Model makers, design offices and school workshops want to print large parts on a bench, often in two materials, or two parts at a time. They need a large filament 3D printer with two print heads. It must print one part from two materials without the idle material dripping on it. It must also print two copies of a part, or a part and its mirror image, side by side in one run.

Prints run for a day or more in a normal room at 15 to 30 °C, partly unattended. A power cut must not let anything drop onto the work. The printer is sold through dealers, who set it up and repair it with hand tools, so worn or broken items must come off singly. Metal that a mains wire could touch must be earthed, and no live part may be reachable without a tool.

The maker machines, cuts, folds and prints parts and assembles them. Its suppliers cast, mould, extrude, forge, stamp, plate, paint and build electronics.

| Target | Value |
|---|---|
| Yearly volume | 800 |
| Build volume, for either head | 400 × 400 × 500 mm |
| Copies or mirrored pair | each at least 160 mm wide |
| Heaviest print | 5 kg |
| Speed in plan / lifting | 150 / 10 mm/s |
| Nozzle temperature | 260 °C |
| Bed temperature | 110 °C, within 10 minutes |
| Filament | 1.75 mm, two 1 kg spools on board, 200 mm diameter × 64 mm |
| Space with all travel, width × depth × height | 850 × 950 × 1,150 mm |
| Mass with two full spools | 35 kg at most |
| Supply | 230 V, 10 A socket |

**Design reasoning**

## What has to move

Three loads set the sizes: a 5 kg print, a hot plate larger than 400 mm square, and two heads that work apart. I plan for 2 m/s² on the bed, which reaches 150 mm/s in 5.6 mm.

| Layout | For | Against |
|---|---|---|
| Bed moves front to back, beam rises | two uprights; the heavy motion stays low | sweeps about 840 mm |
| Beam moves in plan, bed sinks | least depth | two more uprights and three more top beams: 2.9 m at 1.84 kg/m adds 5.3 kg to about 30 kg, which uses up the whole limit |
| Bed fixed, whole portal moves | print stands still | about 14 kg always moves, against 10.5 kg for a loaded bed |

The depth limit allows the first, so the bed moves.

## Two heads on one line

Two nozzles on one carriage would fix the distance between copies and drag the idle nozzle over the work. I use two carriages on one 12 mm ball rail. Each has its own motor and 6 mm belt, the belts running one above the other.

Heads 46 wide can close to 49.5 between centres. When one nozzle is at the far edge of the area, its head stands 193.7 from the middle, so the other must stand at 243.2 or beyond. I park them at 254. Each parked nozzle is then 48 outside the area, over a purge bucket with a brush.

The rail sits on a 20 × 20 profile held at 428 between its inner screws. Both heads at mid-span, 14 N, bend the profile alone by 14 × 428³ / (48 × 70,000 × 7,300) = 0.045 mm.

Each feeder sits on its head. A remote feeder would save a motor's mass, but the X drive can carry it, and the filament path stays short.

## A bed that reaches out in front

Guides long enough to straddle the bed would stand out in front of the frame all the time. Mine end at the front beam, and the roller blocks sit 46 and 150 behind the bed's centre. The price is an overhang of 235 from the front blocks to the front levelling screws.

Two ribs, 30 deep, are folded down from the 3 mm carrier. With 25 N on the front screws, the ribs alone, resting on blocks 104 apart, give about 25 × 235² × (235 + 104) / (3 × 70,000 × 13,500) = 0.17 mm. They clear the front beam by 4.

The bed's cables run in an energy chain of radius 38, 5.6 times the 6.8 cord. Its height, 14 + 2 × 38 = 90, puts the carrier's underside at 96 above the bench and the glass at 125.

## Heating

At 110 °C the bed loses roughly 0.185 m² × 12 W/m²K × 90 K = 200 W, so a 24 V mat sharing a 250 W supply would hardly get there. An 800 W mains mat does: plate and glass take 2.8 kJ/K × 90 K = 252 kJ, about 5.3 minutes before losses. A solid-state relay switches it, and a 157 °C thermal fuse lies in series.

At the nozzle, a stainless neck 2.8 outside and 2 inside, 2.1 long, limits heat going up: 16 × 3.0×10⁻⁶ × 210 / 0.0021 = 4.8 W at 260 °C. A finned sink with a 25 mm fan removes it.

## Force needed and force available

| Axis | Needs | Has |
|---|---|---|
| Y | 10.5 kg × 2 m/s² + about 5 N friction = 26 N | 45 N; 20-tooth pulley, 10 mm belt |
| X, each | 0.7 kg × 3 m/s² + about 3 N cable drag = 5 N | 26 N |
| Z, each screw | both heads at one side: 26 N | 150 N; Tr10 × 2 |
| Feeder | to be found by test | 0.21 N m / 5.5 mm = 38 N |

All motors are NEMA 17 steppers. If a 5 kg print stood right at the front edge, each front roller block would carry about 120 N and each rear one would be pulled up by about 70 N. The supplier must confirm that.

Each side has its own Z motor, belt and home switch, so homing also levels the beam. The screw's lead angle is 4°, below the friction angle even at a coefficient of 0.1 (5.7°), so it holds without current.

## Pieces and how they are made

At 800 a year, cut and folded sheet needs no press tools. Moulds are kept for the bearing brackets, four to a printer, and the buckets.

| Pieces | Material | Process and what it asks |
|---|---|---|
| Frame, X beam | 6063-T6 | sawn profile; slots take nuts, so only the frame's own joints need holes and threads, and the top beam a way out for each lead screw |
| Motor and idler brackets, gantry plates, carriages, levers, spool holders | S235, 2–3 mm | laser; folded where needed, with bend reliefs |
| Covers, hoods, boxes, supply holder, tray, console | DC01, 1–1.5 mm | laser, fold |
| Carrier, shrouds, switch plates | 5052-H32 | laser; carrier and shrouds folded |
| Bed plate | 6061-T6, 4 mm | laser, countersink |
| Sinks, heater blocks | 6061-T6 | sawn bar, machined |
| Levelling wheels, idler spacers | 6061-T6 | turned or drilled from bar |
| Heat breaks, feed wheels, bushes | 303, hardened 420, brass C360 | turned |
| Screw bearing brackets | PA6-GF30 | moulded with draft, seat bored |
| Buckets | ABS | moulded, 2.5 walls |
| Belt clamps, air ducts | PA12 | nylon powder printing, for toothed slits and bent air ways |
| Terminal cover | flame-retardant polycarbonate | routed from sheet, as a laser chars it |
| Springs | stainless 304 | coiled |
| Circuit boards | FR4 | etched, then fitted with parts and soldered |

Bought: motors, guides, screws, belts, bearings, hot-end fittings, fans, supply, relay, display, glass, chain and fasteners.

## Wires, assembly and service

Mains enters a closed steel box on the left side beam. The supply hangs behind the left upright, with its terminals in a covered bay. The controller's case hangs inside the base. Each head has one 15-pin plug, and its cable hangs from a lanyard and crosses the top beam.

The base comes first, then case, tray, Y drive and guides, and the Z guides and motors. The carrier follows. The gantry is built aside. The top beam follows, and the lead screws drop in through its holes. Heads, mains parts, hot bed, console and spool holders come next, and the case's lid last. For service the printer is laid on its side and the lid comes off underneath.

Under a closed top beam, the lead screws, their nuts, bearings, pulleys and belts could come out only after the beam. It therefore has an 18 hole above each screw, 2 wider than the bearing. With the gantry on its lower stops and the pulley and collar loosened, a screw turned by hand climbs in its nut, pushes its upper bearing out and lifts away. Nut, pulley and belt are then free, and the lower bearing comes off with its bracket.

Each hole cuts the profile's core and leaves its four hollow corners, 4 × 54 × 15² = 48,600 mm⁴. A full spool and its holder, 20 N at 122 from the upright, then lower the beam's middle by at most 20 × 122 × 18 × 230 / (70,000 × 48,600) = 0.003 mm more. In shear the corners give 20 × 18³ / (4 × 12 × 70,000 × 600) = 0.00006 mm.

## Check against the brief

| Target | Verdict |
|---|---|
| 800 a year | met: no process here needs a larger run |
| 400 × 400 × 500 | width and height met: nozzles reach 210.8 and 247.7 from the middle and rise 538 above the glass. Depth not shown: Y travels 401 as drawn, and the tolerances of stop screws, roller blocks and carrier holes must still be summed against the 1 to spare |
| Two materials, no dripping | met: the idle head parks over its bucket |
| Pair, 160 wide each | met: copies nearly 200, mirrored pair 181 |
| 5 kg at 150 mm/s; lift at 10 mm/s | to be tested; forces suffice on paper |
| Nozzle 260 °C | to be tested, mainly the sink's temperature |
| Bed 110 °C in 10 minutes | to be tested; about 7 expected, with losses and the mat's own heat |
| Filament and spools | met: roller flanges 70 apart for a 64 spool |
| Space | met: 741 × 841 × 1,012 |
| 35 kg | about 30 estimated; to be weighed |
| 230 V, 10 A | met: 1,050 W, about 5 A |
| Nothing drops in a power cut | met: self-locking screws |
| A day or more, partly unattended, at 15 to 30 °C | not shown: a day's run at full load in a 30 °C room must prove that motors, drivers and supply stay within their ratings and no step is lost. The nozzle heaters have no cut-out for a transistor that fails closed; one must be added |
| Mains safety | covers need a tool, and boxes, bed and frame have earth points; to be tested. The chain tray, which the bed's mains cord crosses, has no earth point yet and must get one |
| Dealer repair | missed for the heater mat and its thermal fuse, which are glued on, and for the display, dial and reset button, which are soldered to the console board, and for each head's 15-pin socket, which is soldered to the head's board; otherwise screwed joints and plugged heads, and the lead screws lift out through the top beam. Before release the buyer must have agreed to plate, mat and fuse as one spare, and to the fitted console board and the fitted head board as two more. |

Trade-offs I accept:

- Y has only 0.5 to spare at each end, if the tolerances leave it, and at one end the last 0.3 of the print area lies beyond the home switch's trip point. The controller therefore reads the switch only while homing.
- A 5 kg print at the front edge roughly doubles the carrier's sag.
- The Y guides are held only at the front and rear beams, 520 apart, so they dip under the bed at mid-travel. This one stays open: a test must show by how much, and whether they need a support between the beams.
- The motors run without encoders, so a lost step goes unnoticed.

What I don't accept: a stop within quick reach is missed, as the switch on the rear inlet is the only one. Before release a latching emergency button must go on the front and cut the power to the motors and all heaters. It has to break the mains, about 5 A, because a relay that fails closed would keep the mat hot. Its housing beside the moving bed and a mains cord's way to it through the full base have to be worked out. The model doesn't have this button yet.

design.py (build123d, millimetres) builds the pieces and their assembly, and ends with product, the parts list, where each made piece names the folder of its shop programs. Its other words: bodies: what moves as one, the first standing still; joins: how the copies of a body hold; joints: a tree, each at 0 in the pose drawn; stops: copies that meet at the end of a range; couples: gears, screws, belts and cables; springs: their two ends; cables: drawn only; order: each copy with the way it comes from, and how far; show: about six seconds of the product at work; bends: pressed aside as the other moves; carries: the load of its use; yearly: how many are made in a year; spec: the ratings, loads, sizes and flows of such a product; drives: what moves each axis; tools: tool points with their payload; unit: two parts of one bought reducer or screw. Part 1 of 5:

FILE: design.py
"""A 400 x 400 x 500 filament printer with two independent heads and a moving bed."""

import math

from build123d import *


# ---------------------------------------------------------------- sizes
X, Y, Z = Vector(1, 0, 0), Vector(0, 1, 0), Vector(0, 0, 1)
SIDES = (-1, 1)  # left, right
CLEAR = {2: 2.6, 2.5: 2.9, 3: 3.4, 4: 4.5, 5: 5.5, 8: 8.5}  # clearance holes
THIN, COVER, BRACKET, PLATE = 1, 1.5, 2, 3  # sheet gauges
CLINCH = {3: (4.2, 6.3, 1.5), 4: (5.4, 7.9, 2)}  # self-clinching nuts: hole, body, height
WALL, DRAFT, SEAT_DRAFT = 2.5, 1, 0.5  # of mouldings

# Frame: 40 x 40 profile with slot 8, and 20 x 20 with slot 6
BAR, BAR_LIP, BAR_FLOOR, BAR_CORE = 40, 4.3, 12.2, 6.8
BAR_SLOT = [(4.1, 20), (4.1, 15.7), (10.25, 15.7), (10.25, 12), (6, 7.8)]  # half a slot: across, from the centre
BAR_VOID, BAR_VOID_AT, BAR_EDGE = 6.4, 15.2, 1.5
BEAM, BEAM_LIP, BEAM_CORE = 20, 1.8, 4.2
BEAM_SLOT = [(3.1, 10), (3.1, 8.2), (5.5, 8.2), (5.5, 6.6), (2.8, 3.9)]
UPRIGHT_X, UPRIGHT_L = 275, 670
FRONT_Y, REAR_Y = -310, 210  # centres of the cross beams
FOOT_H, CAP_T = 25, 4
CROSS_L, SIDE_L = 2 * UPRIGHT_X + BAR, REAR_Y - FRONT_Y - BAR
SIDE_Y = (FRONT_Y + REAR_Y) / 2
BASE_Z, DECK = FOOT_H + BAR / 2, FOOT_H + BAR
TOP_Z = DECK + UPRIGHT_L + BAR / 2
BOLT, BOLT_SINK, BOLT_TAP = 8, 14, 24
CORNER, CORNER_W, CORNER_HOLE, CORNER_T = 32, 28, 20, 6

# Drives: NEMA 17 motors and GT2 pulleys of 20 teeth
MOTOR, MOTOR_HOLES, MOTOR_PILOT, MOTOR_SHAFT, MOTOR_SHAFT_L = 42.3, 31, 22, 5, 24
MOTOR_L, Y_MOTOR_L, MOTOR_FRONT, MOTOR_REAR = 40, 60, 8, 9
TEETH, PITCH, PULLEY_OD, PULLEY_HUB, PULLEY_HUB_L = 20, 2, 12.22, 16, 7
BELT_W, Y_BELT_W, BELT_IN, BELT_OUT, BELT_T = 6, 10, 6.12, 6.75, 1.4  # radii round a pulley, and the thickness over the teeth, which are left off
TENSION = 2  # length of the slots that tighten a belt or set a switch

# Y axis
BED_Y, BED_W, BED_T, GLASS_T, GLASS_Z = -90, 430, 4, 3, 125
Y_RAIL_X, Y_RAIL_L, Y_RAIL_H, Y_SHAFT_X, Y_SHAFT_Z, SHAFT_D = 156, 580, 21, 8.5, 15, 6
Y_RAIL_Y, Y_STOP = -35, 285  # the guides' middle, and the stop screws from there
Y_BLOCK_L, Y_BLOCK_W, Y_BLOCK_HOLES, Y_BLOCKS = 56, 50, 30, (46, 150)  # behind the bed's centre: the guides end at the front beam. Eccentric rollers take up all play
CARRIER_Z, CARRIER_W, CARRIER_L, CARRIER_LIP, CARRIER_SIDE_LIP, CARRIER_R = 96, 434, 440, 21, 18, 4
RIB_X, RIB_Y, RIB_H, RIB_NOSE, SPINE_W = 123, (-170, 136), 30, (60, 15), 44  # the ribs that carry the bed's front, folded down out of the carrier's windows
RIB_GAP, REAR_WINDOW, REAR_WINDOW_AT = PLATE + 1, (170, 40, 12), (35, 172)
LEVEL_AT, SUNK_HEAD, WHEEL_D, WHEEL_T, WHEEL_HUB, WHEEL_L = 189, 9, 32, 6, 12, 15
LEVEL_SLOT = 1.5  # the levelling screws stand in slots that point at the bed's centre, so the hot plate grows and stays flat
MAT_W, MAT_T, FOAM_T = 400, 1.5, 8
GLASS_CLIP_X, GLASS_CLIP_L, GLASS_CLIP_T, GLASS_CLIP_JAWS = 191, 42, 0.3, (4, 10)  # the glass lies loose in four clips, and the hot plate grows under it
EARTH_AT, CARRIER_EARTH_AT, FUSE_AT = (-100, 207), (-45, 205), (-60, 170)
Y_BELT_Z, Y_MOTOR_X, Y_MOTOR_Y, Y_IDLER_Y, Y_IDLER_X = 73, -16, -262, 244, 7.5
Y_CLAMP_Y, Y_CLAMP_L, Y_CLAMP_SCREWS = 103, 30, [(5, -9), (5, 9)]
Y_MOTOR_SCREWS, Y_IDLER_SCREWS = (14, 32), (22, 37)
Y_RANGE = (-243.5, 157.5)

# The bed's energy chain: 17 links of 20, bent to R38, for cables that are rated for 5 diameters
CHAIN_X, CHAIN_W, CHAIN_H, CHAIN_R, CHAIN_L = -88, 18, 14, 38, 340
CHAIN_FIXED_Y, CHAIN_BED_Y, CHAIN_END_L, CHAIN_SCREWS = 10, 143, 25, [(-4, 19), (4, 19)]  # its end pivots, on the tray and from the bed's centre
GRIP_Y, GRIP, GRIP_SCREWS, GRIP_SQUEEZE = 33, (26, 8, 13), 20, 0.4  # the cord grip behind each pivot
CHAIN_LANES, SENSOR_D, BED_PORT_Y, BED_PORT_D = (-2.2, 4.2), 3, 196.5, 19  # mains cord and thermistor cable; their way up through the carrier
CORD_BEND = 21  # their radius from the grip up through the carrier's bush
TRAY_W, TRAY_FRONT, TRAY_WALL, TRAY_SCREW = 31, -210, 16, 27

# Z axis
Z_RAIL_L, Z_RAIL_Z, Z_RAIL_T, Z_SHAFT_X, Z_RAIL_PITCH, Z_RAIL_HOLES = 625, 409.5, 12, 15, 125, 5  # a guide stands on its corner bracket while it is screwed on
Z_BLOCK_W, Z_BLOCK_L, Z_BLOCK_H, Z_BLOCK_HOLES, Z_BLOCK_DROP = 72, 52, 21, (30, 40), 5
SCREW_X, SCREW_D, SCREW_LEAD, THREAD_L, JOURNAL, NUT_HOLES = 230, 10, 2, 600, 8, 25
Z_FOOT_Z, WEDGE_L, WEDGE_W, WEDGE_H, WEDGE_TIP, WEDGE_SCREW, WEDGE_SEAT = 100, 35.5, 26, 22, 9, 13, 4
Z_BEARING = (8, 10.6, 16, 5)  # 688: bore, inner ring, outside, width
SCREW_EXIT = Z_BEARING[2] + 2  # the top beam's hole above each lead screw, which lifts out with its bearing
WEDGE_BEARING, Z_SEAT, Z_SHIM = UPRIGHT_X - BAR / 2 - SCREW_X, 15.95, 0.5
Z_TAIL, Z_FLOOR_HOLE, COLLAR_D, COLLAR_L, END_FLOAT = 15.5, 11.5, 14, 7, 0.3  # a collar under the lower bracket keeps the screw from rising
Z_MOTOR_X, Z_MOTOR_Y, Z_MOTOR_Z, Z_MOTOR_SCREWS = 244, 48, 124, (140, 158)
Z_RANGE = (-252, 288)  # 500 of it is for printing; Z homes with the heads parked, 1.2 below the glass and 0.8 above its stop
Z_SWITCH_SCREWS, Z_SWITCH_PLATE, Z_SWITCH_PLATE_T, Z_SWITCH_Y = (121, 136), (-12, 19, 57), 4, -10  # the plate's rear and front edge, and its height
STRIKER_Y, STRIKER_OUT, STRIKER_L = -16.5, 9, 16  # a set screw in the gantry's flange sets each side's trip point by 1.5 either way

# Gantry; heights are from the beam's centre, X of the end pieces from the upright's centre
GANTRY_Z, BEAM_L, X_RAIL_L, X_RAIL_PITCH, X_RAIL_H, X_BLOCK_H, X_BLOCK_HOLES = 398, 580, 560, 25, 8, 13, 20
X_BLOCK_TAP = 3.5  # depth of the M3 holes in the block of a miniature rail 12
PLATE_Y = -BAR / 2 - Z_BLOCK_H - PLATE  # front of the gantry plates
BEAM_Y = PLATE_Y - BEAM / 2
HEAD_Y = PLATE_Y - BEAM - X_BLOCK_H  # face of the X blocks
PLATE_TOP, PLATE_IN, PLATE_OUT, FLANGE_OUT, FLANGE_BACK = 27, -67, 63, -21, 14
BEAM_SCREWS = (-61, -43)
X_BRACKET_SCREWS, BRACE_AT, GANTRY_CLIP_AT = [(42, -9), (56, -9)], (57, 21), (53, 6)
X_MOTOR_X, X_IDLER_X, X_BELT_Y, X_BELT_Z, X_MOTOR_Z = 37, 18, -89.5, 4.5, -19
X_IDLER_L, Y_IDLER_L, IDLER_SPACER = 9, 15, (5.2, 8)
END_FRONT, END_TOP, END_IN, END_OUT = -115, 33, 14, 66
KNOB_X, END_SCREW_X, END_SCREW_Z, X_SWITCH_Z = 24, 55, -10, 16
BUCKET_PLAN = [(-47, -100), (10, -100), (10, -118), (33, -118), (33, -121), (4, -158), (-31, -158), (-47, -142)]
BUCKET_RIM, BUCKET_H, BRUSH_X, BRUSH_H, WIPE, HANGER_W, HANGER_T = -27, 35, -36, 8, 1, 16, 4
LEDGE_L, LEDGE_W, INSIDE_R, HANGER_FOOT = 23, 14, WALL / 2, 8  # the brush's ledge, the bucket's inside corners, and the hanger's taper into its wall

# Heads; sizes are from the middle of the block's face, X toward the other head
HEAD_X, HEAD_PARK, HEAD_W, HEAD_GAP = (-132, 125), 254, 46, 49.5
CARRIAGE_W, CARRIAGE_LOW, SHELF_Z, FACE_Y, CARRIAGE_TOP = 42, -21, 22, -48, 94
FEED_Z, NOZZLE_X, NOZZLE_Y, NOZZLE_Z = 48, 6.3, -56, -23
FEED_D, FEED_L, FEED_SCREW = 11, 11, 3
IDLER_BEARING = (3, 5.2, 10, 4)  # 623
LEVER_Y, LEVER_TIP, LEVER_ARM, LEVER_OPEN, SPRING_X, SPRING_L, SPRING_D, SPRING_WIRE = -52, -32, (66, 70), 8, -9.3, 30, 6, 0.9
SINK_W, SINK_T, SINK_LOW, SINK_BAR, SINK_TOP, SINK_SET, SINK_SCREW_Z = 44, 16, -3.5, 23, 38, -0.5, 27
FIN_FIRST, FIN_GAP, FIN_PITCH, FINS, FIN_CORE, FIN_TIP = 3.5, 1.5, 2.75, 7, 9, -8.5  # the fins reach up to the fan's nuts
BLOCK_X, BLOCK_T, BLOCK_H, BLOCK_Z = (-9, 13), 20, 11.5, -18
HEATER_AT, SENSOR_AT = (8, 6), (-6, 4.5)  # in the heater block
BREAK_D, BREAK_THREAD, BREAK_NECK, BREAK_NECK_D, BREAK_L, BREAK_BORE, SINK_BORE = 5.96, 6.5, 2.1, 2.8, 29, 18, 23
BUSH_BORE, BUSH_JOURNAL, BUSH_D = 3.2, 4.94, 8
TUBE_D, TUBE_SEAT, TUBE_WAY, EYE_D = 4, 3.9, 4.2, 6.4  # the filament's guides
TUBE_ENDS, TUBE_SOCKET = (41.5, 53.5), 6  # the tubes end this high, under and over the feed wheel's bite; the lower one rises with its nozzle and still clears the idler
RUNOUT, RUNOUT_LOW, RUNOUT_SCREWS, RUNOUT_SCREW_Z = (38, 16, 13.5), 76, 28, 83  # the run-out switch under the hood
SHROUD_Y, SHROUD_BACK, SHROUD_LOW, SHROUD_TOP = -74, -29, -4, 74
FAN, FAN_HOLES, FAN_AT = 25, 20, (-55, 9.5)
BLOWER_Z, BLOWER_LOW, BLOWER_TOP, BLOWER_T, BLOWER_SCREWS = 16, -2, 35, 10, (17.5, 2)
CLAMP_SCREWS, CLAMP_HOLE, POST_R, POST_L, POST_SLOPE = (16, 16.5), 3.5, 2, 7, 24
PROBE_AT, PROBE_HOLES = (-15.5, -29), 18  # its body is more than 15 from the heater block
HOOD_LOW, HOOD_BACK, HOOD_BACK_LOW, HOOD_SCREWS = 74.5, 14, 85, [(-13, -36), (13, -36)]
PLUG_Y, PLUG_SCREWS, PLUG_CUT, JACK_H = -14, 33.3, (28.8, 11.4), 5.5  # D-sub DA-15, IEC 60807-3, behind the hood's sheet: 6.5 from flange to flange
SOCKET_NOSE, PLUG_SHELL = (24.7, 7.9, 6.2), (26.1, 9.3, 5.9)
HEAD_BOARD, HEAD_BOARD_AT, HEAD_BOARD_Z, PCB = (40, 34), (0, -9), 87, 1.6  # its sockets hang free behind the motor

# Microswitch, 20 x 10: it trips with its lever 8.8 +-0.8 above its holes and has 1.2 of overtravel; each one is set to trip 0.8 before its axis meets the stop
SWITCH_HOLES, SWITCH_T, SWITCH_PRESSED = 9.5, 6.4, 8

# Spools and light
SPOOL_X, SPOOL_D, SPOOL_W, SPOOL_RIM, WINDING_D, SPOOL_CORE = 153, 200, 64, 3, 190, 90
HOLDER_W, HOLDER_L, HOLDER_H, ROLLER_Y, ROLLER_Z, HOLDER_SCREW = 82, 116, 50, 45, 37, 22
ROLLER_D, ROLLER_W, ROLLER_L, ROLLER_FLANGE = 19, 12, 15, (24, 2.5)
SADDLE_Y, SADDLE_SCREW = 40, 15
LIGHT_L, LIGHT_SCREW, LIGHT_CAP = 300, 158, 18

# What holds the cables
TIE_Z, TIE_SCREW = 642, 12
REAR_TIES, SIDE_TIE_Y = (-60, 120), 80
LEAD_CLIP, CLIP_T, CLIP_LEGS, CLIP_W, CLIP_REACH = 6, 1.2, 2.6, 10, 8  # P-clips: the screw stands CLIP_REACH from the bundle's side
CORD_D, CORD_HOLE, CORD_FLATS = 6.8, 12, 10.8  # sheathed cords and their strain relief bushings
TRAILING_D = 6.5  # the heads' cables

# Console; sizes are along its face from the lower edge
CONSOLE_AT, CONSOLE_SLOPE, CONSOLE_W, CONSOLE_L = (-348, -315, 67), 45, 104, 105
WING_Y, WING_X, CONSOLE_SCREWS = 45, (54, 91), (63, 82)
LCD_Y, LCD_HOLES, LCD_WINDOW, LCD_GAP, BOARD_GAP, BACK_GAP = 63, (88, 65), (78, 51), 8, 5, 15
DIAL_AT, RESET_AT, CONSOLE_BOARD = (38, 19.5), (38, 7), (97, 98)
CONSOLE_BOARD_Y, RIBBON_AT, CARD_X = 2, (0, 30), -34.5
BOARD_DEPTH = COVER + LCD_GAP + PCB + BOARD_GAP
BACK_DEPTH = BOARD_DEPTH + PCB + BACK_GAP

# Electrics
CASE_AT, CASE_W, CASE_L, CASE_H = (-181, -155, 64), 148, 270, 57  # it hangs upside down, its +X wall on the side beam
CASE_SCREWS, CASE_PORTS, PORT_Z, PORT_D = (-95, 95), (40, 0), CASE_AT[2] - BASE_Z, 25
LID_SCREWS, LID_REAR_SCREW, LID_LIP, LID_LIP_END = [(1, -115), (1, 55), (-1, -115)], -10, 14, 75  # side and place
CASE_FAN, CASE_FAN_HOLES, CASE_STUD, RIBBON_PORT = (-45, 24), 32, (58, 108), (50, -123)
MAIN_BOARD, MAIN_AT, MAIN_Z = (120, 200), (8, -15), 8
MAIN_HOLES = [(side * 55, y) for side in SIDES for y in (-95, 0, 95)]
USB_Y, USB_PORT, USB_SCREWS = 10, (104, 48), 28  # the board's socket; the panel socket of its lead, under the side beam
SMALL_PLUGS = {"x1 switch": -50, "z1 switch": -40, "light": -10, "relay": 0, "bed sensor": 10, "y switch": 20, "z2 switch": 30, "x2 switch": 40, "case fan": 50}
MAIN_PLUGS = {"head 1": (-35, 88), "head 2": (-4, 88), "supply": (19, 90), "console": (-46, -70),  # on the main board
              **{name: (x, 72) for name, x in SMALL_PLUGS.items()},
              "x1": (52, 38), "x2": (52, 16), "y": (52, -16), "z1": (52, -38), "z2": (52, -60)}
HEAD_PLUGS = {"motor": (-10, -14), "probe": (10, -14), **{name: (7.8 * (k - 2), -21.5) for k, name in enumerate(("fan", "sensor", "heater", "blower", "run-out"))}}  # on a head's board
SUPPLY, SUPPLY_AT, SUPPLY_HOLES = (50, 98, 160), (-299.5, 77, 215), (50, 120)
SUPPLY_SCREW_IN = 4  # an M4 screw that enters the supply's base deeper can touch live parts
HOLDER_DEEP, HOLDER_LOW, SUPPLY_SCREWS, SUPPLY_PORTS = 52, 185, (260, 345), [(30, 5), (30, 32)]
SUPPLY_STUD, TERMINAL_Z, TERMINALS = (30, -30), 10, {"live": -13, "neutral": -4, "earth": 5, "minus": 23, "plus": 32}
BAY_TOP, BAY_LIP, BAY_SCREWS, BAY_SCREW_Z, BAY_COVER_T = 24, 16, (-40, 36), -20, 2  # the wiring bay under the supply
SEAM = 0.25  # at the closed corners of what holds mains wiring
MAINS_Y, MAINS_W, MAINS_L, MAINS_H, RELAY_Y, RELAY_HOLES = 168, 56, 124, 62, -16, 47.6
MAINS_SCREWS, MAINS_SCREW_Z, INLET_Z, STUD_AT, COVER_STUD_Y = (-52, 22), 8, 32, (-14, 18), -10
MAINS_FEET, FRAME_EARTH_Y = (-54, REAR_Y - MAINS_Y), 125  # into the side beam and the rear beam; the frame's earth screw
MAINS_PORTS, RELAY_PORT, RELAY_PORT_D = [(-11, 47), (11, 47)], (14, 28), 12  # to the supply, to the bed; from the board

# The two printed hands on the bed: rows of height, left, right, half depth; fingers of X, Y, Z, radius
HAND_X, HAND_Y = 104, -140
PALM = [(0, -36, 34, 25), (20, -29, 41, 22), (40, -30, 55, 22), (60, -31, 63, 22), (80, -33, 62, 21), (100, -34, 40, 19), (118, -33, 22, 10)]
FINGERS = [[(-20, 3, 80, 8), (-31, 4, 116, 8.5), (-39, 6, 146, 7.5), (-44, 8, 168, 6)],
           [(-15, -2, 85, 11), (-23, -3, 130, 11), (-29, -3, 168, 9.5), (-37, -2, 197, 7)],
           [(-1, -2, 85, 12), (-5, -4, 134, 12.5), (-8, -4, 175, 10), (-13, -3, 207, 7)],
           [(8, -3, 80, 14), (15, -4, 115, 15), (23, -3, 142, 12.5), (38, 0, 151, 9.5), (50, 2, 143, 7)],
           [(24, 1, 40, 13), (47, 1, 68, 16), (59, 2, 95, 14), (61, 3, 116, 13), (54, 4, 135, 7)]]


# ---------------------------------------------------------------- features
def at(point, up=Z, along=None):
    """A place whose Z points along up."""
    return Location(Plane(origin=point, z_dir=up, x_dir=along))


def block(x0, x1, y0, y1, z0, z1, mode=Mode.ADD):
    with Locations(((x0 + x1) / 2, (y0 + y1) / 2, (z0 + z1) / 2)):
        Box(abs(x1 - x0), abs(y1 - y0), abs(z1 - z0), mode=mode)


def rod(d, start, way, length, mode=Mode.ADD):
    with Locations(at(start, way)):
        Cylinder(d / 2, length, align=(Align.CENTER, Align.CENTER, Align.MIN), mode=mode)


def hole(d, start, way, depth):
    rod(d, start, way, depth, Mode.SUBTRACT)


def blind(d, start, way, depth):
    """A drilled hole that ends in the drill's point."""
    hole(d, start, way, depth)
    with Locations(at(Vector(start) + way * depth, way)):
        Cone(d / 2, 0, 0.3 * d, align=(Align.CENTER, Align.CENTER, Align.MIN), mode=Mode.SUBTRACT)


def belt_grooves(first, count, land):
    """Sketches the grooves that a GT2 belt's teeth sit in: along X from first, below the line Y = land."""
    with BuildSketch() as grooves:
        with Locations(*[(first + k * PITCH, land - 0.15) for k in range(count)]):
            Circle(0.6)
    return grooves.sketch


def cord_hole(point, way, depth):
    """For a strain relief bushing: round, with two flats."""
    with BuildSketch() as port:
        Circle(CORD_HOLE / 2)
        Rectangle(CORD_HOLE + 1, CORD_FLATS, mode=Mode.INTERSECT)
    extrude(at(point, way, X) * port.sketch, depth, way, mode=Mode.SUBTRACT)


def tap_drill(d):
    return d - {2: 0.4, 3: 0.5, 4: 0.7, 5: 0.8, 6: 1, 8: 1.2}[d]


def square(pitch, centre=(0, 0)):
    across, along = pitch if isinstance(pitch, tuple) else (pitch, pitch)
    return [(centre[0] + i * across / 2, centre[1] + j * along / 2) for i in SIDES for j in SIDES]


def fold(t, a, b, base, way, leg=0, relief=(0, 0), radius=None):
    """Bends sheet along the outer corner a to b, from the panel that runs along base to the one along way.
    leg adds a plain flange; relief notches the base that wide at a and at b."""
    a, b, r = Vector(a), Vector(b), radius or t
    line, half = b - a, math.radians(base.get_angle(way)) / 2
    reach, middle = (r + t) / math.tan(half), (base + way).normalized()
    centre = a + middle * (r + t) / math.sin(half)
    in_base, in_way = (centre - a - base * reach) / (r + t), (centre - a - way * reach) / (r + t)
    if leg:
        extrude(Face(Wire.make_polygon([a, a + way * leg, a + way * leg + in_way * t, a + in_way * t])), line.length, line.normalized())
    extrude(Face(Wire.make_polygon([a, a + base * reach, centre, a + way * reach])), line.length, line.normalized(), mode=Mode.SUBTRACT)
    outer, inner = ([centre - v * k for v in (in_base, middle, in_way)] for k in (r + t, r))
    ring = Wire([Edge.make_three_point_arc(*outer), Edge.make_line(outer[2], inner[2]), Edge.make_three_point_arc(*inner), Edge.make_line(inner[0], outer[0])])
    extrude(Face(ring), line.length, line.normalized())
    for end, out, wide in ((a, -line.normalized(), relief[0]), (b, line.normalized(), relief[1])):
        if wide:
            deep = base * (reach + (t / 2 if wide < reach - 0.01 else 0))
            extrude(Face(Wire.make_polygon([end - base, end + deep, end + deep + in_base * t, end - base + in_base * t])), wide, out, mode=Mode.SUBTRACT)


def turned(points):
    """A piece of revolution about Z from its half section (radius, height)."""
    with BuildPart() as piece:
        with BuildSketch(Plane.XZ):
            Polygon(*points, align=None)
        revolve(axis=Axis.Z)
    return piece.part


def sleeve(bore, d, length):
    return turned([(bore / 2, 0), (d / 2, 0), (d / 2, length), (bore / 2, length)])


def mirrored(part):
    with BuildPart() as other:
        mirror(part, about=Plane.YZ)
    return other.part


# ---------------------------------------------------------------- frame
def profile_section(size):
    slot = BAR_SLOT if size == BAR else BEAM_SLOT
    with BuildSketch() as section:
        RectangleRounded(size, size, BAR_EDGE)
        with PolarLocations(0, 4):
            Polygon(*[(-x, y) for x, y in slot], *slot[::-1], align=None, mode=Mode.SUBTRACT)
        Circle((BAR_CORE if size == BAR else BEAM_CORE) / 2, mode=Mode.SUBTRACT)
        if size == BAR:
            with Locations(*square(2 * BAR_VOID_AT)):
                Rectangle(BAR_VOID, BAR_VOID, mode=Mode.SUBTRACT)
    return section.sketch


def bar(length, tapped=False, bolts=()):
    """A 40 x 40 profile along Z, with M8 in both ends and sunk bolt holes from +Y."""
    with BuildPart() as piece:
        extrude(profile_section(BAR), amount=length / 2, both=True)
        for end in SIDES if tapped else ():
            hole(BOLT, (0, 0, end * length / 2), -end * Z, BOLT_TAP)
        for z in bolts:
            with Locations(at((0, BAR / 2, z), Y)):
                CounterBoreHole(CLEAR[BOLT] / 2, BOLT_SINK / 2, BAR_FLOOR, BAR)
    return piece.part


def make_cross_beam():
    return bar(CROSS_L, bolts=(-UPRIGHT_X, UPRIGHT_X))


def make_top_beam():
    """A cross beam with a way out for each lead screw."""
    with BuildPart() as beam:
        add(make_cross_beam())
        for side in SIDES:
            hole(SCREW_EXIT, (0, BAR / 2, side * SCREW_X), -Y, BAR)
    return beam.part


def make_side_beam():
    return bar(SIDE_L, tapped=True, bolts=(-SIDE_Y,))


def make_upright():
    return bar(UPRIGHT_L, tapped=True)


def make_x_beam():
    with BuildPart() as beam:
        extrude(profile_section(BEAM), amount=BEAM_L / 2, both=True)
    return beam.part


def make_end_cap():
    with BuildPart() as cap:
        with BuildSketch():
            RectangleRounded(BAR, BAR, BAR_EDGE)
        extrude(amount=CAP_T)
        chamfer(cap.edges().group_by(Axis.Z)[-1], 1)
        r = BAR_CORE / 2 + 0.04  # the peg's barbs, 7.3 as sold, are drawn as the bore squeezes them
        add(turned([(0, 0), (3, 0), *[point for z in (-1, -4, -7) for point in ((3, z), (r, z), (r, z - 1.5), (3, z - 2.5))], (0, -9.5)]))
    return cap.part


def make_corner_bracket():
    with BuildPart() as corner:
        with BuildSketch(Plane.YZ):
            Polygon((0, 0), (CORNER, 0), (CORNER, CORNER_T), (CORNER_T, CORNER), (0, CORNER), align=None)
        extrude(amount=CORNER_W / 2, both=True)
        block(3 - CORNER_W / 2, CORNER_W / 2 - 3, CORNER_T, CORNER, CORNER_T, CORNER, Mode.SUBTRACT)
        hole(CLEAR[5], (0, CORNER_HOLE, 0), Z, CORNER_T)
        hole(CLEAR[5], (0, 0, CORNER_HOLE), Y, CORNER_T)
    return corner.part


def make_foot():
    return turned([(CLEAR[5] / 2, 0), (16.5, 0), (13.5, 1 - FOOT_H), (12.5, -FOOT_H), (6, -FOOT_H), (6, -6), (CLEAR[5] / 2, -6)])


# ---------------------------------------------------------------- standard parts
def socket(across, top, depth):
    extrude(Plane.XY.offset(top) * Face(Wire.make_polygon([Vector(across / math.sqrt(3), 0).rotate(Axis.Z, 60 * k) for k in range(6)])), -depth, mode=Mode.SUBTRACT)


def shank(d, length):
    return [(0, -length), (0.38 * d, -length), (d / 2, 0.12 * d - length)]


def make_cap_screw(d, length):
    head, key = {2: (3.8, 1.5), 3: (5.5, 2.5), 4: (7, 3), 5: (8.5, 4), 8: (13, 6)}[d]
    with BuildPart() as screw:
        add(turned([*shank(d, length), (d / 2, 0), (head / 2, 0), (head / 2, 0.9 * d), (head / 2 - 0.08 * d, d), (0, d)]))
        socket(key, d, 0.55 * d)
    return screw.part


def make_button_screw(d, length):
    head, key = {2.5: (4.7, 1.5), 3: (5.7, 2), 4: (7.6, 2.5), 5: (9.5, 3)}[d]
    with BuildPart() as screw:
        add(turned([*shank(d, length), (d / 2, 0), (head / 2, 0), (head / 2, 0.08 * d), (0.45 * head, 0.22 * d), (0.2 * head, 0.55 * d), (0, 0.55 * d)]))
        socket(key, 0.55 * d, 0.35 * d)
    return screw.part


def make_sunk_screw(d, length):
    with BuildPart() as screw:
        add(turned([*shank(d, length), (d / 2, -0.62 * d), (1.12 * d, 0), (0, 0)]))
        socket({2: 1.3, 4: 2.5}[d], 0, 0.4 * d)
    return screw.part


def make_set_screw(d, length):
    with BuildPart() as screw:
        add(turned([*shank(d, length), (d / 2, 0), (0, 0)]))
        socket(d / 2, 0, 1.2)
    return screw.part


def make_tapping_screw(d, length):
    with BuildPart() as screw:
        add(turned([(0, -length), (0.1 * d, -length), (d / 2, 0.8 * d - length), (d / 2, 0), (0.95 * d, 0), (0.95 * d, 0.48 * d), (0.62 * d, 0.83 * d), (0, 0.83 * d)]))
        for turn in (0, 90):
            with Locations(Location((0, 0, 0.83 * d), (0, 0, turn))):
                Box(d, 0.2 * d, 0.8 * d, mode=Mode.SUBTRACT)
    return screw.part


def make_hexagon(d, across, high, collar=0):
    with BuildPart() as nut:
        with BuildSketch():
            RegularPolygon(across / 2, 6, major_radius=False)
        extrude(amount=high)
        if collar:
            rod(0.93 * across, (0, 0, high), Z, collar)
        hole(d, (0, 0, 0), Z, high + collar)
    return nut.part


def make_clinch_nut(d):
    neck, body, high = CLINCH[d]
    return turned([(d / 2, -0.9), (neck / 2, -0.9), (neck / 2, 0), (body / 2, 0), (body / 2, high), (d / 2, high)])


def make_stud(d, length):
    return turned([(0, 0), (d / 2, 0), (d / 2, length - 0.12 * d), (0.38 * d, length), (0, length)])


def make_slot_nut(d, slot):
    """A hammer nut, turned tight: its shoulders lie on Z = 0 and the groove runs along X. In slot 8 a spring leaf keeps it where it is set."""
    long, wide, deep, neck, bevel = {8: (19, 7.8, 5, 2.2, 2.5), 6: (10, 5.8, 3.1, 1.3, 1.4)}[slot]
    with BuildPart() as nut:
        add(turned([(d / 2, -deep), (long / 2 - bevel, -deep), (long / 2, bevel - deep), (long / 2, 0), (wide / 2 - 0.05, 0), (wide / 2 - 0.05, neck), (d / 2, neck)]))
        Box(wide, long + 1, 4 * deep, mode=Mode.INTERSECT)
        if slot == 8:
            with BuildSketch(Plane.YZ):
                Polygon((3.2, -deep), (4.6, BAR_LIP - BAR_FLOOR), (5, BAR_LIP - BAR_FLOOR), (3.6, -deep), align=None)
                mirror(about=Plane.YZ)
            extrude(amount=1.5, both=True)
    return nut.part


def make_inner_ring(size):
    return sleeve(size[0], size[1], size[3])


def make_outer_ring(size):
    return sleeve(size[1] + 0.1, size[2], size[3])


def make_grommet(d, bore, t):
    lip = d / 2 + 2
    return turned([(bore / 2, -2), (lip, -2), (lip, 0), (d / 2, 0), (d / 2, t), (lip, t), (lip, t + 2), (bore / 2, t + 2)])


def make_cord_bush():
    """Its two halves kink the cord and snap together into the panel; the head stands on Z = 0."""
    r, bore, catch = CORD_HOLE / 2, CORD_D / 2, -COVER - 0.05
    with BuildPart() as bush:
        add(turned([(bore, -9.6), (r - 0.9, -9.6), (r + 0.5, catch), (r - 0.1, catch), (r - 0.1, 0), (bore, 0)]))
        Box(2 * CORD_HOLE, CORD_FLATS - 0.2, 20, mode=Mode.INTERSECT)
        block(-0.6, 0.6, -r, r, -9.6, 0, Mode.SUBTRACT)
        with BuildSketch():
            Circle(r + 1.5)
            Rectangle(CORD_HOLE + 4, CORD_FLATS + 2.4, mode=Mode.INTERSECT)
            Circle(bore, mode=Mode.SUBTRACT)
        extrude(amount=6.4)
    return bush.part


def make_cable_clip(d):
    """A P-clip: the bundle runs along Y above the origin, and the screw stands toward +X."""
    screw, r, bend, upper = d / 2 + CLIP_REACH, (d + CLIP_T) / 2, 1 + CLIP_T / 2, CLIP_LEGS - CLIP_T / 2
    end, centre = screw + CLIP_W / 2, r + CLIP_T / 2
    fall = math.degrees(math.asin((centre - upper - bend) / (r + bend)))
    knee = (r + bend) * math.cos(math.radians(fall))
    with BuildPart() as clip:
        with BuildLine(Plane.XZ) as band:
            Line((end, CLIP_T / 2), (0, CLIP_T / 2))
            CenterArc((0, centre), r, -90, -270 - fall)
            CenterArc((knee, upper + bend), bend, 180 - fall, 90 + fall)
            Line((knee, upper), (end, upper))
        with BuildSketch(Plane(origin=(end, 0, CLIP_T / 2), x_dir=Y, z_dir=-X)):
            Rectangle(CLIP_W, CLIP_T)
        sweep(path=band.line)
        hole(4.4, (screw, 0, 0), Z, CLIP_LEGS)
        fillet(clip.edges().filter_by(Axis.Z).group_by(Axis.X)[-1], 0.4 * CLIP_W)
    return clip.part


def motor_slice(top, length, corner):
    with BuildPart() as piece:
        block(-MOTOR / 2, MOTOR / 2, -MOTOR / 2, MOTOR / 2, top - length, top)
        chamfer(piece.edges().filter_by(Axis.Z), corner)
    return piece.part


def make_motor_caps(length):
    """NEMA 17: the flange lies on Z = 0, the socket points to -Y."""
    with BuildPart() as caps:
        add(motor_slice(0, MOTOR_FRONT, 4.5))
        rod(MOTOR_PILOT, (0, 0, 0), Z, 2)
        hole(MOTOR_SHAFT + 0.1, (0, 0, 2), -Z, MOTOR_FRONT + 1)
        add(motor_slice(MOTOR_REAR - length, MOTOR_REAR, 4.5))
        block(-8, 8, -MOTOR / 2 - 4, -MOTOR / 2, 1 - length, 8 - length)
        hole(9, (0, 0, -length), Z, 1.5)
        for x, y in square(MOTOR_HOLES):
            hole(3, (x, y, 0), -Z, 4.5)
            hole(5.6, (x, y, -length), Z, 1.2)
    return caps.part


def make_motor_stator(length):
    return motor_slice(-MOTOR_FRONT, length - MOTOR_FRONT - MOTOR_REAR, 6)


def make_motor_shaft():
    with BuildPart() as shaft:
        add(turned([(0, 1.2 - MOTOR_FRONT), (2.5, 1.2 - MOTOR_FRONT), (2.5, MOTOR_SHAFT_L - 0.3), (2.2, MOTOR_SHAFT_L), (0, MOTOR_SHAFT_L)]))
        block(2, 3, -3, 3, 2.5, MOTOR_SHAFT_L, Mode.SUBTRACT)
    return shaft.part


def pulley_belt(width):
    """From a pulley's hub end to the middle of its belt."""
    return PULLEY_HUB_L + 1.5 + width / 2


def make_pulley(bore, width):
    with BuildPart() as pulley:
        rod(PULLEY_HUB, (0, 0, 0), Z, PULLEY_HUB_L + 1)
        with BuildSketch(Plane.XY.offset(PULLEY_HUB_L + 1)):
            Circle(PULLEY_OD / 2)
            with PolarLocations(PULLEY_OD / 2 - 0.15, TEETH):
                Circle(0.6, mode=Mode.SUBTRACT)
        extrude(amount=width + 1)
        rod(PULLEY_HUB, (0, 0, PULLEY_HUB_L + width + 2), Z, 1)
        hole(bore, (0, 0, 0), Z, PULLEY_HUB_L + width + 3)
        for way in (X, Y):
            hole(3, (0, 0, PULLEY_HUB_L / 2), way, PULLEY_HUB)
    return pulley.part


def make_idler_wheel(length):
    with BuildPart() as wheel:
        with BuildSketch(Plane.XY.offset(0.3)):
            Circle(PULLEY_OD / 2)
            with PolarLocations(PULLEY_OD / 2 - 0.15, TEETH):
                Circle(0.6, mode=Mode.SUBTRACT)
        extrude(amount=length - 0.6)
        for z in (0.3, length - 1.1):
            rod(18, (0, 0, z), Z, 0.8)
        hole(8.1, (0, 0, 0), Z, length)
    return wheel.part


def make_belt(centres, width):
    with BuildPart() as belt:
        with BuildSketch(Plane.XY):
            with Locations((centres / 2, 0)):
                SlotCenterToCenter(centres, 2 * BELT_OUT)
                SlotCenterToCenter(centres, 2 * BELT_IN, mode=Mode.SUBTRACT)
        extrude(amount=width / 2, both=True)
    return belt.part


def make_switch():
    with BuildPart() as case:
        block(-9.9, 9.9, -2.9, 7.3, 0, SWITCH_T)
        for x in (-8, 0.8, 8):
            block(x - 0.25, x + 0.25, -9.3, -2.9, 1.6, 4.8)
        for side in SIDES:
            hole(2.35, (side * SWITCH_HOLES / 2, 0, 0), Z, SWITCH_T)
        block(-9.2, -8.4, 3.5, 7.3, 1.4, 5, Mode.SUBTRACT)  # the lever's root
    return case.part


def make_switch_lever():
    with BuildPart() as lever:
        with BuildSketch(Plane.XY.offset(1.4)):
            Polygon((-9.2, 3.5), (-8.4, 3.5), (-8.4, 7.3), (7, 9.7), (7, 10), (-9.2, 7.45), align=None)
        extrude(amount=3.6)
    return lever.part


def make_fan(size, holes, bore):
    """It draws through its face on Z = 0."""
    with BuildPart() as fan:
        with BuildSketch():
            RectangleRounded(size, size, 2)
            Circle(size / 2 - 1.2, mode=Mode.SUBTRACT)
            with Locations(*square(holes)):
                Circle(bore / 2, mode=Mode.SUBTRACT)
        extrude(amount=10)
        rod(0.52 * size, (0, 0, 0.5), Z, 9.5)
        with BuildSketch(Plane.XY.offset(10)):
            Rectangle(size - 1, 1.5)
            Rectangle(1.5, size - 1)
        extrude(amount=-1.5)
        with BuildSketch(Plane.XY.offset(1)):
            with PolarLocations(0.335 * size, 7):
                Rectangle(0.2 * size, 0.8, rotation=25)
        extrude(amount=6)
    return fan.part


# ---------------------------------------------------------------- guides and screws
def guide_room(half, shaft_x, shaft_z, high, length):
    """What a twin-shaft guide takes out of its block's rollers."""
    for side in SIDES:
        hole(SHAFT_D + 0.1, (side * shaft_x, -length / 2, shaft_z), Y, length)
    block(-half, half, -length / 2, length / 2, 0, high + 0.5, Mode.SUBTRACT)


def make_y_rail():
    with BuildPart() as rail:
        with BuildSketch(Plane.XZ):
            Polygon((-14, 0), (-3, 0), (-3, 2), (-4.5, 2), (-4.5, 5), (4.5, 5), (4.5, 2), (3, 2), (3, 0), (14, 0), (14, 3), (9, 4), (9, Y_RAIL_H - 1), (8, Y_RAIL_H),
                    (-8, Y_RAIL_H), (-9, Y_RAIL_H - 1), (-9, 4), (-14, 3), align=None)
            with Locations((-Y_SHAFT_X, Y_SHAFT_Z), (Y_SHAFT_X, Y_SHAFT_Z)):
                Circle(SHAFT_D / 2)
        extrude(amount=Y_RAIL_L / 2, both=True)
        for end, beam in zip(SIDES, (FRONT_Y, REAR_Y)):
            with Locations((0, beam - Y_RAIL_Y, Y_RAIL_H)):
                CounterBoreHole(CLEAR[5] / 2, 4.5, 6)
            hole(5, (0, end * Y_STOP, Y_RAIL_H), -Z, 12)
    return rail.part


def roller_block(wide, long, top, shaft_x, shaft_z, rail_h, holes, thread):
    """A plate on four grooved rollers; Z = 0 is the guide's underside."""
    with BuildPart() as piece:
        with BuildSketch(Plane.XY.offset(top)):
            RectangleRounded(wide, long, 3)
        extrude(amount=-8)
        for x, y in square((2 * shaft_x + 17, long - 20)):
            rod(14, (x, y, shaft_z - 4.5), Z, 9)
            rod(7, (x, y, shaft_z), Z, top - 8 - shaft_z)
        guide_room(shaft_x + 0.8, shaft_x, shaft_z, rail_h, long)
        for x, y in square(holes):
            hole(thread, (x, y, top), -Z, 8)
    return piece.part


def make_y_block():
    return roller_block(Y_BLOCK_W, Y_BLOCK_L, CARRIER_Z - DECK, Y_SHAFT_X, Y_SHAFT_Z, Y_RAIL_H, Y_BLOCK_HOLES, 4)


def make_z_rail():
    with BuildPart() as rail:
        with BuildSketch(Plane.XZ):
            Polygon((-Z_SHAFT_X, 0), (Z_SHAFT_X, 0), (Z_SHAFT_X, Z_RAIL_T - 1), (Z_SHAFT_X - 1, Z_RAIL_T), (0.5, Z_RAIL_T), (0, Z_RAIL_T - 0.5), (-0.5, Z_RAIL_T),
                    (1 - Z_SHAFT_X, Z_RAIL_T), (-Z_SHAFT_X, Z_RAIL_T - 1), align=None)
            with Locations((-Z_SHAFT_X, Z_RAIL_T / 2), (Z_SHAFT_X, Z_RAIL_T / 2)):
                Circle(SHAFT_D / 2)
        extrude(amount=Z_RAIL_L / 2, both=True)
        with Locations((0, 0, Z_RAIL_T)):
            with GridLocations(1, Z_RAIL_PITCH, 1, Z_RAIL_HOLES):
                CounterBoreHole(CLEAR[5] / 2, 4.75, 5.5)
    return rail.part


def make_z_block():
    return roller_block(Z_BLOCK_W, Z_BLOCK_L, Z_BLOCK_H, Z_SHAFT_X, Z_RAIL_T / 2, Z_RAIL_T, Z_BLOCK_HOLES, 5)


def x_rail_bar(length, play):
    w, n, h = 6 + play, 5 + play, X_RAIL_H
    with BuildPart() as piece:
        with BuildSketch(Plane.YZ):
            Polygon((0, -play), (w, -play), (w, 0.45 * h), (n, 0.58 * h), (n, 0.68 * h), (w, 0.8 * h), (w, h + play), (0, h + play), align=None)
            mirror(about=Plane.YZ)
        extrude(amount=length / 2, both=True)
    return piece.part


def make_x_rail():
    with BuildPart() as rail:
        add(x_rail_bar(X_RAIL_L, 0))
        with Locations((0, 0, X_RAIL_H)):
            with GridLocations(X_RAIL_PITCH, 1, X_RAIL_L // X_RAIL_PITCH, 1):
                CounterBoreHole(1.75, 3, 4.5)
    return rail.part


def make_x_block():
    with BuildPart() as piece:
        block(-16.2, 16.2, -13.5, 13.5, 3, X_BLOCK_H)
        block(-22.7, 22.7, -13.1, 13.1, 3, X_BLOCK_H - 0.5)
        add(x_rail_bar(46, 0.05), mode=Mode.SUBTRACT)
        for x, y in square(X_BLOCK_HOLES):
            hole(3, (x, y, X_BLOCK_H), -Z, X_BLOCK_TAP)
    return piece.part


THREAD_Z = (Z_FOOT_Z + Z_SHIM + 16, Z_FOOT_Z + Z_SHIM + 16 + THREAD_L)
COLLAR_Z = -Z_BEARING[3] - WALL - END_FLOAT - COLLAR_L  # its underside, from the top of the bracket


def make_lead_screw():
    """The thread's flanks are rounded."""
    low, high = THREAD_Z[0] - Z_FOOT_Z, THREAD_Z[1] - Z_FOOT_Z
    end, r, turns, depth = TOP_Z - BAR / 2 - Z_FOOT_Z - 0.5, JOURNAL / 2, 10, 0.9
    stretch = Solid.extrude_linear_with_rotation(Pos(depth / 2, 0) * Face(Wire.make_circle((SCREW_D - depth) / 2)), (0, 0, 0), (0, 0, turns * SCREW_LEAD), 360 * turns)
    first, *rest = [Pos(0, 0, low + z) * stretch for z in range(0, THREAD_L, turns * SCREW_LEAD)]
    groove = [COLLAR_Z + COLLAR_L / 2 + side * 1.6 for side in SIDES]  # for the collar's set screw
    with BuildPart() as screw:
        add(turned([(0, -Z_TAIL), (r - 0.5, -Z_TAIL), (r, 0.5 - Z_TAIL), (r, groove[0]), (r - 0.5, groove[0]), (r - 0.5, groove[1]), (r, groove[1]), (r, low), (0, low)]))
        block(r - 0.5, r, -3, 3, 1, 8, Mode.SUBTRACT)
        add(first.fuse(*rest, glue=True))
        add(turned([(0, high), (r, high), (r, end - 0.4), (r - 0.4, end), (0, end)]))
    return screw.part


def make_collar():
    with BuildPart() as collar:
        add(sleeve(JOURNAL, COLLAR_D, COLLAR_L))
        hole(3, (0, 0, COLLAR_L / 2), X, COLLAR_D)
    return collar.part


def make_lead_nut():
    with BuildPart() as nut:
        with BuildSketch():
            Circle(16)
            Rectangle(32, 20, mode=Mode.INTERSECT)
            with Locations((-NUT_HOLES / 2, 0), (NUT_HOLES / 2, 0)):
                Circle(2, mode=Mode.SUBTRACT)
        extrude(amount=-6)
        rod(16, (0, 0, -18), Z, 18 + PLATE)
        hole(SCREW_D, (0, 0, -18), Z, 18 + PLATE)
    return nut.part


def make_z_bracket():
    """Holds a lead screw's bearing."""
    reach, half, floor = WEDGE_BEARING, WEDGE_W / 2, Z_BEARING[3] + WALL
    boss = WEDGE_L - reach
    with BuildPart() as wedge:
        with BuildSketch():
            with BuildLine():
                Polyline((reach, boss), (10, half), (-1, half), (-1, -half), (10, -half), (reach, -boss))
                ThreePointArc((reach, -boss), (WEDGE_L, 0), (reach, boss))
            make_face()
        extrude(amount=-WEDGE_H, taper=DRAFT)
        with BuildSketch(Plane.XZ):
            Polygon((0, 0), (0, -WEDGE_H), (8, -WEDGE_H), (WEDGE_L, -WEDGE_TIP), (WEDGE_L, 0), align=None)
        extrude(amount=WEDGE_W, both=True, mode=Mode.INTERSECT)
        back = WEDGE_SEAT - (WEDGE_H - WEDGE_SCREW + 4.75) * math.tan(math.radians(SEAT_DRAFT))
        with BuildSketch(Plane.XY.offset(-WEDGE_H)):  # between the gussets
            Polygon((back, WALL + 0.5 - half), (10, WALL + 0.5 - half), (WEDGE_L + 1, -6), (WEDGE_L + 1, 6), (10, half - WALL - 0.5), (back, half - WALL - 0.5), align=None)
        extrude(amount=WEDGE_H - floor, taper=SEAT_DRAFT, mode=Mode.SUBTRACT)
        with BuildSketch(Plane.XY.offset(-floor)) as core:
            Polygon((WEDGE_SEAT + 0.2, WALL + 1 - half), (10, WALL + 1 - half), (reach, WALL + 1 - boss), (reach, boss - WALL - 1), (10, half - WALL - 1), (WEDGE_SEAT + 0.2, half - WALL - 1), align=None)
            with Locations((reach, 0)):
                Circle(Z_BEARING[2] / 2 + 2, mode=Mode.SUBTRACT)
            fillet(core.vertices(), 0.6)
        extrude(amount=floor - 3, taper=DRAFT, mode=Mode.SUBTRACT)
        block(-2, 0, -3.9, 3.9, -3, 0)
        with Locations((reach, 0, 0)):
            CounterBoreHole(Z_FLOOR_HOLE / 2, Z_SEAT / 2, Z_BEARING[3], floor)
        hole(CLEAR[5], (0, 0, -WEDGE_SCREW), X, WEDGE_SEAT)
    return wedge.part


def make_z_motor_bracket_right():
    """Origin: the upright's rear face, at the height of the motor's flange."""
    x, y, t = Z_MOTOR_X - UPRIGHT_X, Z_MOTOR_Y - BAR / 2, BRACKET
    with BuildPart() as bracket:
        with BuildSketch(Plane.XY):
            Polygon((-13, 0), (15, 0), (15, 30), (x + 22, y + 24), (x - 22, y + 24), (x - 22, 3 * t), (-13, 3 * t), align=None)
            with Locations((x, y)):
                SlotCenterToCenter(TENSION, MOTOR_PILOT + 0.5, rotation=90, mode=Mode.SUBTRACT)
            with Locations(*square(MOTOR_HOLES, (x, y))):
                SlotCenterToCenter(TENSION, CLEAR[3], rotation=90, mode=Mode.SUBTRACT)
        extrude(amount=-t)
        fold(t, (-13, 0, -t), (15, 0, -t), Y, Z, leg=46)
        for z in Z_MOTOR_SCREWS:
            hole(CLEAR[5], (0, 0, z - Z_MOTOR_Z), Y, t)
    return bracket.part


def make_z_motor_bracket_left():
    return mirrored(make_z_motor_bracket_right())


Z_STOP = GANTRY_Z + PLATE_TOP - PLATE + Z_RANGE[0]  # underside of the gantry's flange on its stop
Z_SWITCH_Z, Z_SWITCH_X = Z_STOP - STRIKER_OUT - SWITCH_PRESSED, UPRIGHT_X - BAR / 2 - Z_SWITCH_PLATE_T - SWITCH_T / 2  # its holes, and its lever's middle


def make_z_switch_plate():
    """Its upper edge, on Y = 0, is the gantry's lower stop; X points to the front. Tapped through, it serves either side."""
    rear, front, high = Z_SWITCH_PLATE
    with BuildPart() as plate:
        with BuildSketch():
            with Locations((rear, 0)):
                RectangleRounded(front - rear, high, 2, align=(Align.MIN, Align.MAX))
            with Locations(*[(0, z - Z_STOP) for z in Z_SWITCH_SCREWS]):
                Circle(CLEAR[5] / 2, mode=Mode.SUBTRACT)
            with Locations(*[(side * SWITCH_HOLES / 2 - Z_SWITCH_Y, Z_SWITCH_Z - Z_STOP) for side in SIDES]):
                Circle(1, mode=Mode.SUBTRACT)
        extrude(amount=Z_SWITCH_PLATE_T)
    return plate.part


# ---------------------------------------------------------------- bed
def make_y_motor_bracket():
    """Origin: the front beam's rear face, on the belt's centre. The motor's slots tighten the belt."""
    t, y, low = BRACKET, Y_MOTOR_Y - FRONT_Y - BAR / 2, BASE_Z - Y_BELT_Z
    with BuildPart() as bracket:
        with BuildSketch(Plane.YZ.offset(Y_MOTOR_X)):
            Polygon((0, low - 12), (20, low - 12), (y + 22, -21), (y + 22, 21), (0, 21), align=None)
            with Locations((y, 0)):
                SlotCenterToCenter(2 * TENSION, MOTOR_PILOT + 0.5, mode=Mode.SUBTRACT)
            with Locations(*square(MOTOR_HOLES, (y, 0))):
                SlotCenterToCenter(2 * TENSION, CLEAR[3], mode=Mode.SUBTRACT)
        extrude(amount=t)
        with BuildSketch(Plane.XZ):
            Polygon((Y_MOTOR_X, low - 12), (42, low - 12), (42, low + 14), (11, low + 20), (11, 21), (Y_MOTOR_X, 21), align=None)
            with Locations(*[(x, low) for x in Y_MOTOR_SCREWS]):
                Circle(CLEAR[5] / 2, mode=Mode.SUBTRACT)
        extrude(amount=-t)
        fold(t, (Y_MOTOR_X, 0, low - 12), (Y_MOTOR_X, 0, 21), Y, X)
    return bracket.part


Y_SWITCH_AT = (BED_Y + Y_RANGE[1] + Y_CLAMP_Y + Y_CLAMP_L / 2 + SWITCH_PRESSED, 82)

def make_y_idler_bracket():
    """Origin: the top of the rear beam, on the belt's centre. Its slots set the home switch to the bed's stop."""
    t, axle = BRACKET, (Y_IDLER_Y - REAR_Y, Y_BELT_Z - DECK)
    with BuildPart() as bracket:
        with BuildSketch(Plane.YZ.offset(Y_IDLER_X)):
            Polygon((-22, 0), (axle[0] + 9, 0), (axle[0] + 9, 17), (0, 27), (-22, 27), align=None)
            with Locations(axle):
                Circle(CLEAR[5] / 2, mode=Mode.SUBTRACT)
            with Locations(*[(Y_SWITCH_AT[0] - REAR_Y, Y_SWITCH_AT[1] - DECK + side * SWITCH_HOLES / 2) for side in SIDES]):
                Circle(CLEAR[2] / 2, mode=Mode.SUBTRACT)
        extrude(amount=t)
        fold(t, (Y_IDLER_X, -22, 0), (Y_IDLER_X, 18, 0), Z, X, leg=38, relief=(0, t))
        with BuildSketch():
            with Locations(*[(x, 0) for x in Y_IDLER_SCREWS]):
                SlotCenterToCenter(TENSION, CLEAR[5], rotation=90)
        extrude(amount=t, mode=Mode.SUBTRACT)
    return bracket.part


Y_BLOCK_SCREWS = [p for side in SIDES for y in Y_BLOCKS for p in square(Y_BLOCK_HOLES, (side * Y_RAIL_X, y))]
CHAIN_END_SCREWS = [*CHAIN_SCREWS, *[(side * GRIP_SCREWS / 2, GRIP_Y) for side in SIDES]]  # of an end bracket and its cord grip, from the pivot


def make_bed_carrier():
    w, l, corner = CARRIER_W / 2, CARRIER_L / 2, PLATE + CARRIER_R
    (nose, tail), gap, root = RIB_Y, RIB_GAP, RIB_X + corner + PLATE / 2
    with BuildPart() as carrier:
        with BuildSketch():
            Rectangle(CARRIER_W, CARRIER_L)
            with Locations(*[(side * (RIB_X + SPINE_W / 2) / 2, (nose + tail) / 2) for side in SIDES]):  # windows
                RectangleRounded(RIB_X - SPINE_W / 2, tail - nose + 2 * gap, gap, mode=Mode.SUBTRACT)
            with Locations(*[(side * (root - corner), y) for side in SIDES for y in (nose - gap / 2, tail + gap / 2)]):  # the ribs' bend reliefs
                Rectangle(2 * corner, gap, mode=Mode.SUBTRACT)
            with Locations(REAR_WINDOW_AT):
                RectangleRounded(*REAR_WINDOW, mode=Mode.SUBTRACT)
            with PolarLocations(math.hypot(LEVEL_AT, LEVEL_AT), 4, start_angle=45):
                SlotCenterToCenter(LEVEL_SLOT, CLEAR[4], mode=Mode.SUBTRACT)
            with Locations(*Y_BLOCK_SCREWS):
                Circle(CLEAR[4] / 2, mode=Mode.SUBTRACT)
            with Locations(*[(x, Y_CLAMP_Y + y) for x, y in Y_CLAMP_SCREWS]):
                Circle(CLEAR[3] / 2, mode=Mode.SUBTRACT)
            with Locations(*[(CHAIN_X + x, CHAIN_BED_Y + y) for x, y in CHAIN_END_SCREWS]):
                Circle(CLINCH[3][0] / 2, mode=Mode.SUBTRACT)
            for centre, d in (((CHAIN_X, BED_PORT_Y), BED_PORT_D), (CARRIER_EARTH_AT, 4)):
                with Locations(centre):
                    Circle(d / 2, mode=Mode.SUBTRACT)
        extrude(amount=PLATE)
        with BuildSketch(Plane.YZ.offset(RIB_X), Plane.YZ.offset(-RIB_X - PLATE)):
            Polygon((nose, PLATE), (nose, PLATE - RIB_NOSE[1]), (nose + RIB_NOSE[0], PLATE - RIB_H), (tail, PLATE - RIB_H), (tail, PLATE), align=None)
        extrude(amount=PLATE)
        for side in SIDES:
            fold(PLATE, (side * RIB_X, nose, PLATE), (side * RIB_X, tail, PLATE), side * X, -Z, radius=CARRIER_R)
            fold(PLATE, (corner - w, side * l, 0), (w - corner, side * l, 0), -side * Y, Z, CARRIER_LIP, (corner, corner), CARRIER_R)
            fold(PLATE, (side * w, corner - l, 0), (side * w, l - corner, 0), -side * X, Z, CARRIER_SIDE_LIP, (corner, corner), CARRIER_R)
    return carrier.part


TRAY_Z = CARRIER_Z - CHAIN_H - 2 * CHAIN_R  # top of its floor


def make_chain_tray():
    """Origin: the underside of the rear beam, on the chain's centre. The chain's lower run lies in it."""
    t, w, front, ear, floor = COVER, TRAY_W / 2, TRAY_FRONT - REAR_Y, BAR / 2, TRAY_Z - FOOT_H
    with BuildPart() as tray:
        block(-w, w, front, ear, floor - t, floor)
        for side in SIDES:
            fold(t, (side * w, front, floor - t), (side * w, ear, floor - t), -side * X, Z, TRAY_WALL)
            block(side * w, side * (w - t), -ear, ear, floor + t, 0)
            fold(t, (side * (w - t), -ear, 0), (side * (w - t), ear, 0), -Z, side * X, TRAY_SCREW - w + 10)
            hole(CLEAR[5], (side * TRAY_SCREW, 0, 0), -Z, t)
        for x, y in CHAIN_END_SCREWS:
            hole(CLINCH[3][0], (x, CHAIN_FIXED_Y + y - REAR_Y, floor), -Z, t)
    return tray.part


def make_chain_end():
    """An end bracket of the chain: its floor lies on Z = 0, its pivot on Y = 0, and the links leave toward -Y."""
    w, r = CHAIN_W / 2, CHAIN_H / 2
    with BuildPart() as end:
        with BuildSketch(Plane.YZ):
            Polygon((0, 0), (CHAIN_END_L, 0), (CHAIN_END_L, r), (CHAIN_END_L - r, CHAIN_H), (0, CHAIN_H), align=None)
            with Locations((0, r)):
                Circle(r)
        extrude(amount=w, both=True)
        block(1.5 - w, w - 1.5, -r, CHAIN_END_L, BRACKET, CHAIN_H, Mode.SUBTRACT)
        block(1.5 - w, w - 1.5, -r, r, 0, BRACKET, Mode.SUBTRACT)
        hole(4, (-w, 0, r), X, CHAIN_W)
        for x, y in CHAIN_SCREWS:
            hole(CLEAR[3], (x, y, 0), Z, BRACKET)
    return end.part


def make_snap_bush():
    """Lines the cables' hole in the carrier; its head lies on Z = 0."""
    r, bore, catch = BED_PORT_D / 2, BED_PORT_D / 2 - 1.6, -PLATE - 0.05
    with BuildPart() as bush:
        add(turned([(bore, -8), (r - 0.5, -8), (r + 0.4, catch), (r - 0.05, catch), (r - 0.05, 0), (r + 1.3, 0), (r + 1.3, 1.5), (bore + 0.8, 1.5), (bore, 0.7)]))
        for turn in (0, 60, 120):
            with Locations(Location((0, 0, -4), (0, 0, turn))):
                Box(2 * BED_PORT_D, 1.5, 8, mode=Mode.SUBTRACT)
    return bush.part


def make_cord_grip():
    """Its two halves are drawn as one, screwed shut on the sheaths of the cables, which run along Y."""
    with BuildPart() as grip:
        Box(*GRIP, align=(Align.CENTER, Align.CENTER, Align.MIN))
        for x, d in zip(CHAIN_LANES, (CORD_D, SENSOR_D)):
            hole(d - GRIP_SQUEEZE, (x, -GRIP[1] / 2, CHAIN_H / 2), Y, GRIP[1])
        for side in SIDES:
            hole(CLEAR[3], (side * GRIP_SCREWS / 2, 0, 0), Z, GRIP[2])
    return grip.part


def make_bed_plate():
    with BuildPart() as plate:
        with BuildSketch():
            RectangleRounded(BED_W, BED_W, 3)
        extrude(amount=-BED_T)
        with Locations(*square(2 * LEVEL_AT), EARTH_AT):
            CounterSinkHole(CLEAR[4] / 2, SUNK_HEAD / 2, counter_sink_angle=90)
    return plate.part


def make_glass():
    with BuildPart() as glass:
        with BuildSketch():
            RectangleRounded(BED_W, BED_W, 3)
        extrude(amount=GLASS_T)
        chamfer(glass.edges().group_by(Axis.Z)[-1], 0.5)
    return glass.part


def make_glass_clip():
    """Origin: the glass's upper edge, with the bed toward +Y. The lower jaw's bead is drawn 0.3 into the plate."""
    t, low, (upper, lower) = GLASS_CLIP_T, -GLASS_T - BED_T, GLASS_CLIP_JAWS
    jaw = [(0, low - 0.4), (lower - 2, low + 0.3), (lower, low - 0.5)]
    with BuildPart() as clip:
        with BuildSketch(Plane.YZ):
            Polygon((upper, 0), (upper, t), (-t, t), (-t, jaw[0][1] - t), *[(y, z - t) for y, z in jaw[1:]], *jaw[::-1], (0, 0), align=None)
        extrude(amount=GLASS_CLIP_L / 2, both=True)
    return clip.part


def make_mat(thickness, pocket=False):
    with BuildPart() as mat:
        with BuildSketch():
            Rectangle(MAT_W, MAT_W)
            with Locations(*square(MAT_W)):
                RectangleRounded(42, 42, 6, mode=Mode.SUBTRACT)
            if pocket:
                with Locations((-74, 145)):
                    Rectangle(70, 150, mode=Mode.SUBTRACT)
        extrude(amount=-thickness)
    return mat.part


def make_thermal_fuse():
    with BuildPart() as fuse:
        with BuildSketch():
            RectangleRounded(11, 18, 2)
        extrude(amount=-5)
    return fuse.part


def make_fuse_cap():
    """Glued to the mat over the fuse and its joints."""
    with BuildPart() as cap:
        with BuildSketch():
            with Locations((0, -7)):
                RectangleRounded(18, 50, 4)
        extrude(amount=-7)
        with BuildSketch():
            with Locations((0, -7)):
                RectangleRounded(12, 44, 1)
        extrude(amount=-5.2, mode=Mode.SUBTRACT)
        hole(2.4, (0, 10, -3), Y, 10)
    return cap.part


def make_ring_terminal(d):
    with BuildPart() as ring:
        rod(2 * d, (0, 0, 0), Z, 0.6)
        block(0, 3.5 * d, -1.5, 1.5, 0, 0.6)
        block(2 * d, 3.5 * d, -1.5, 1.5, 0, 3)
        hole(d + 0.2, (0, 0, 0), Z, 0.6)
    return ring.part
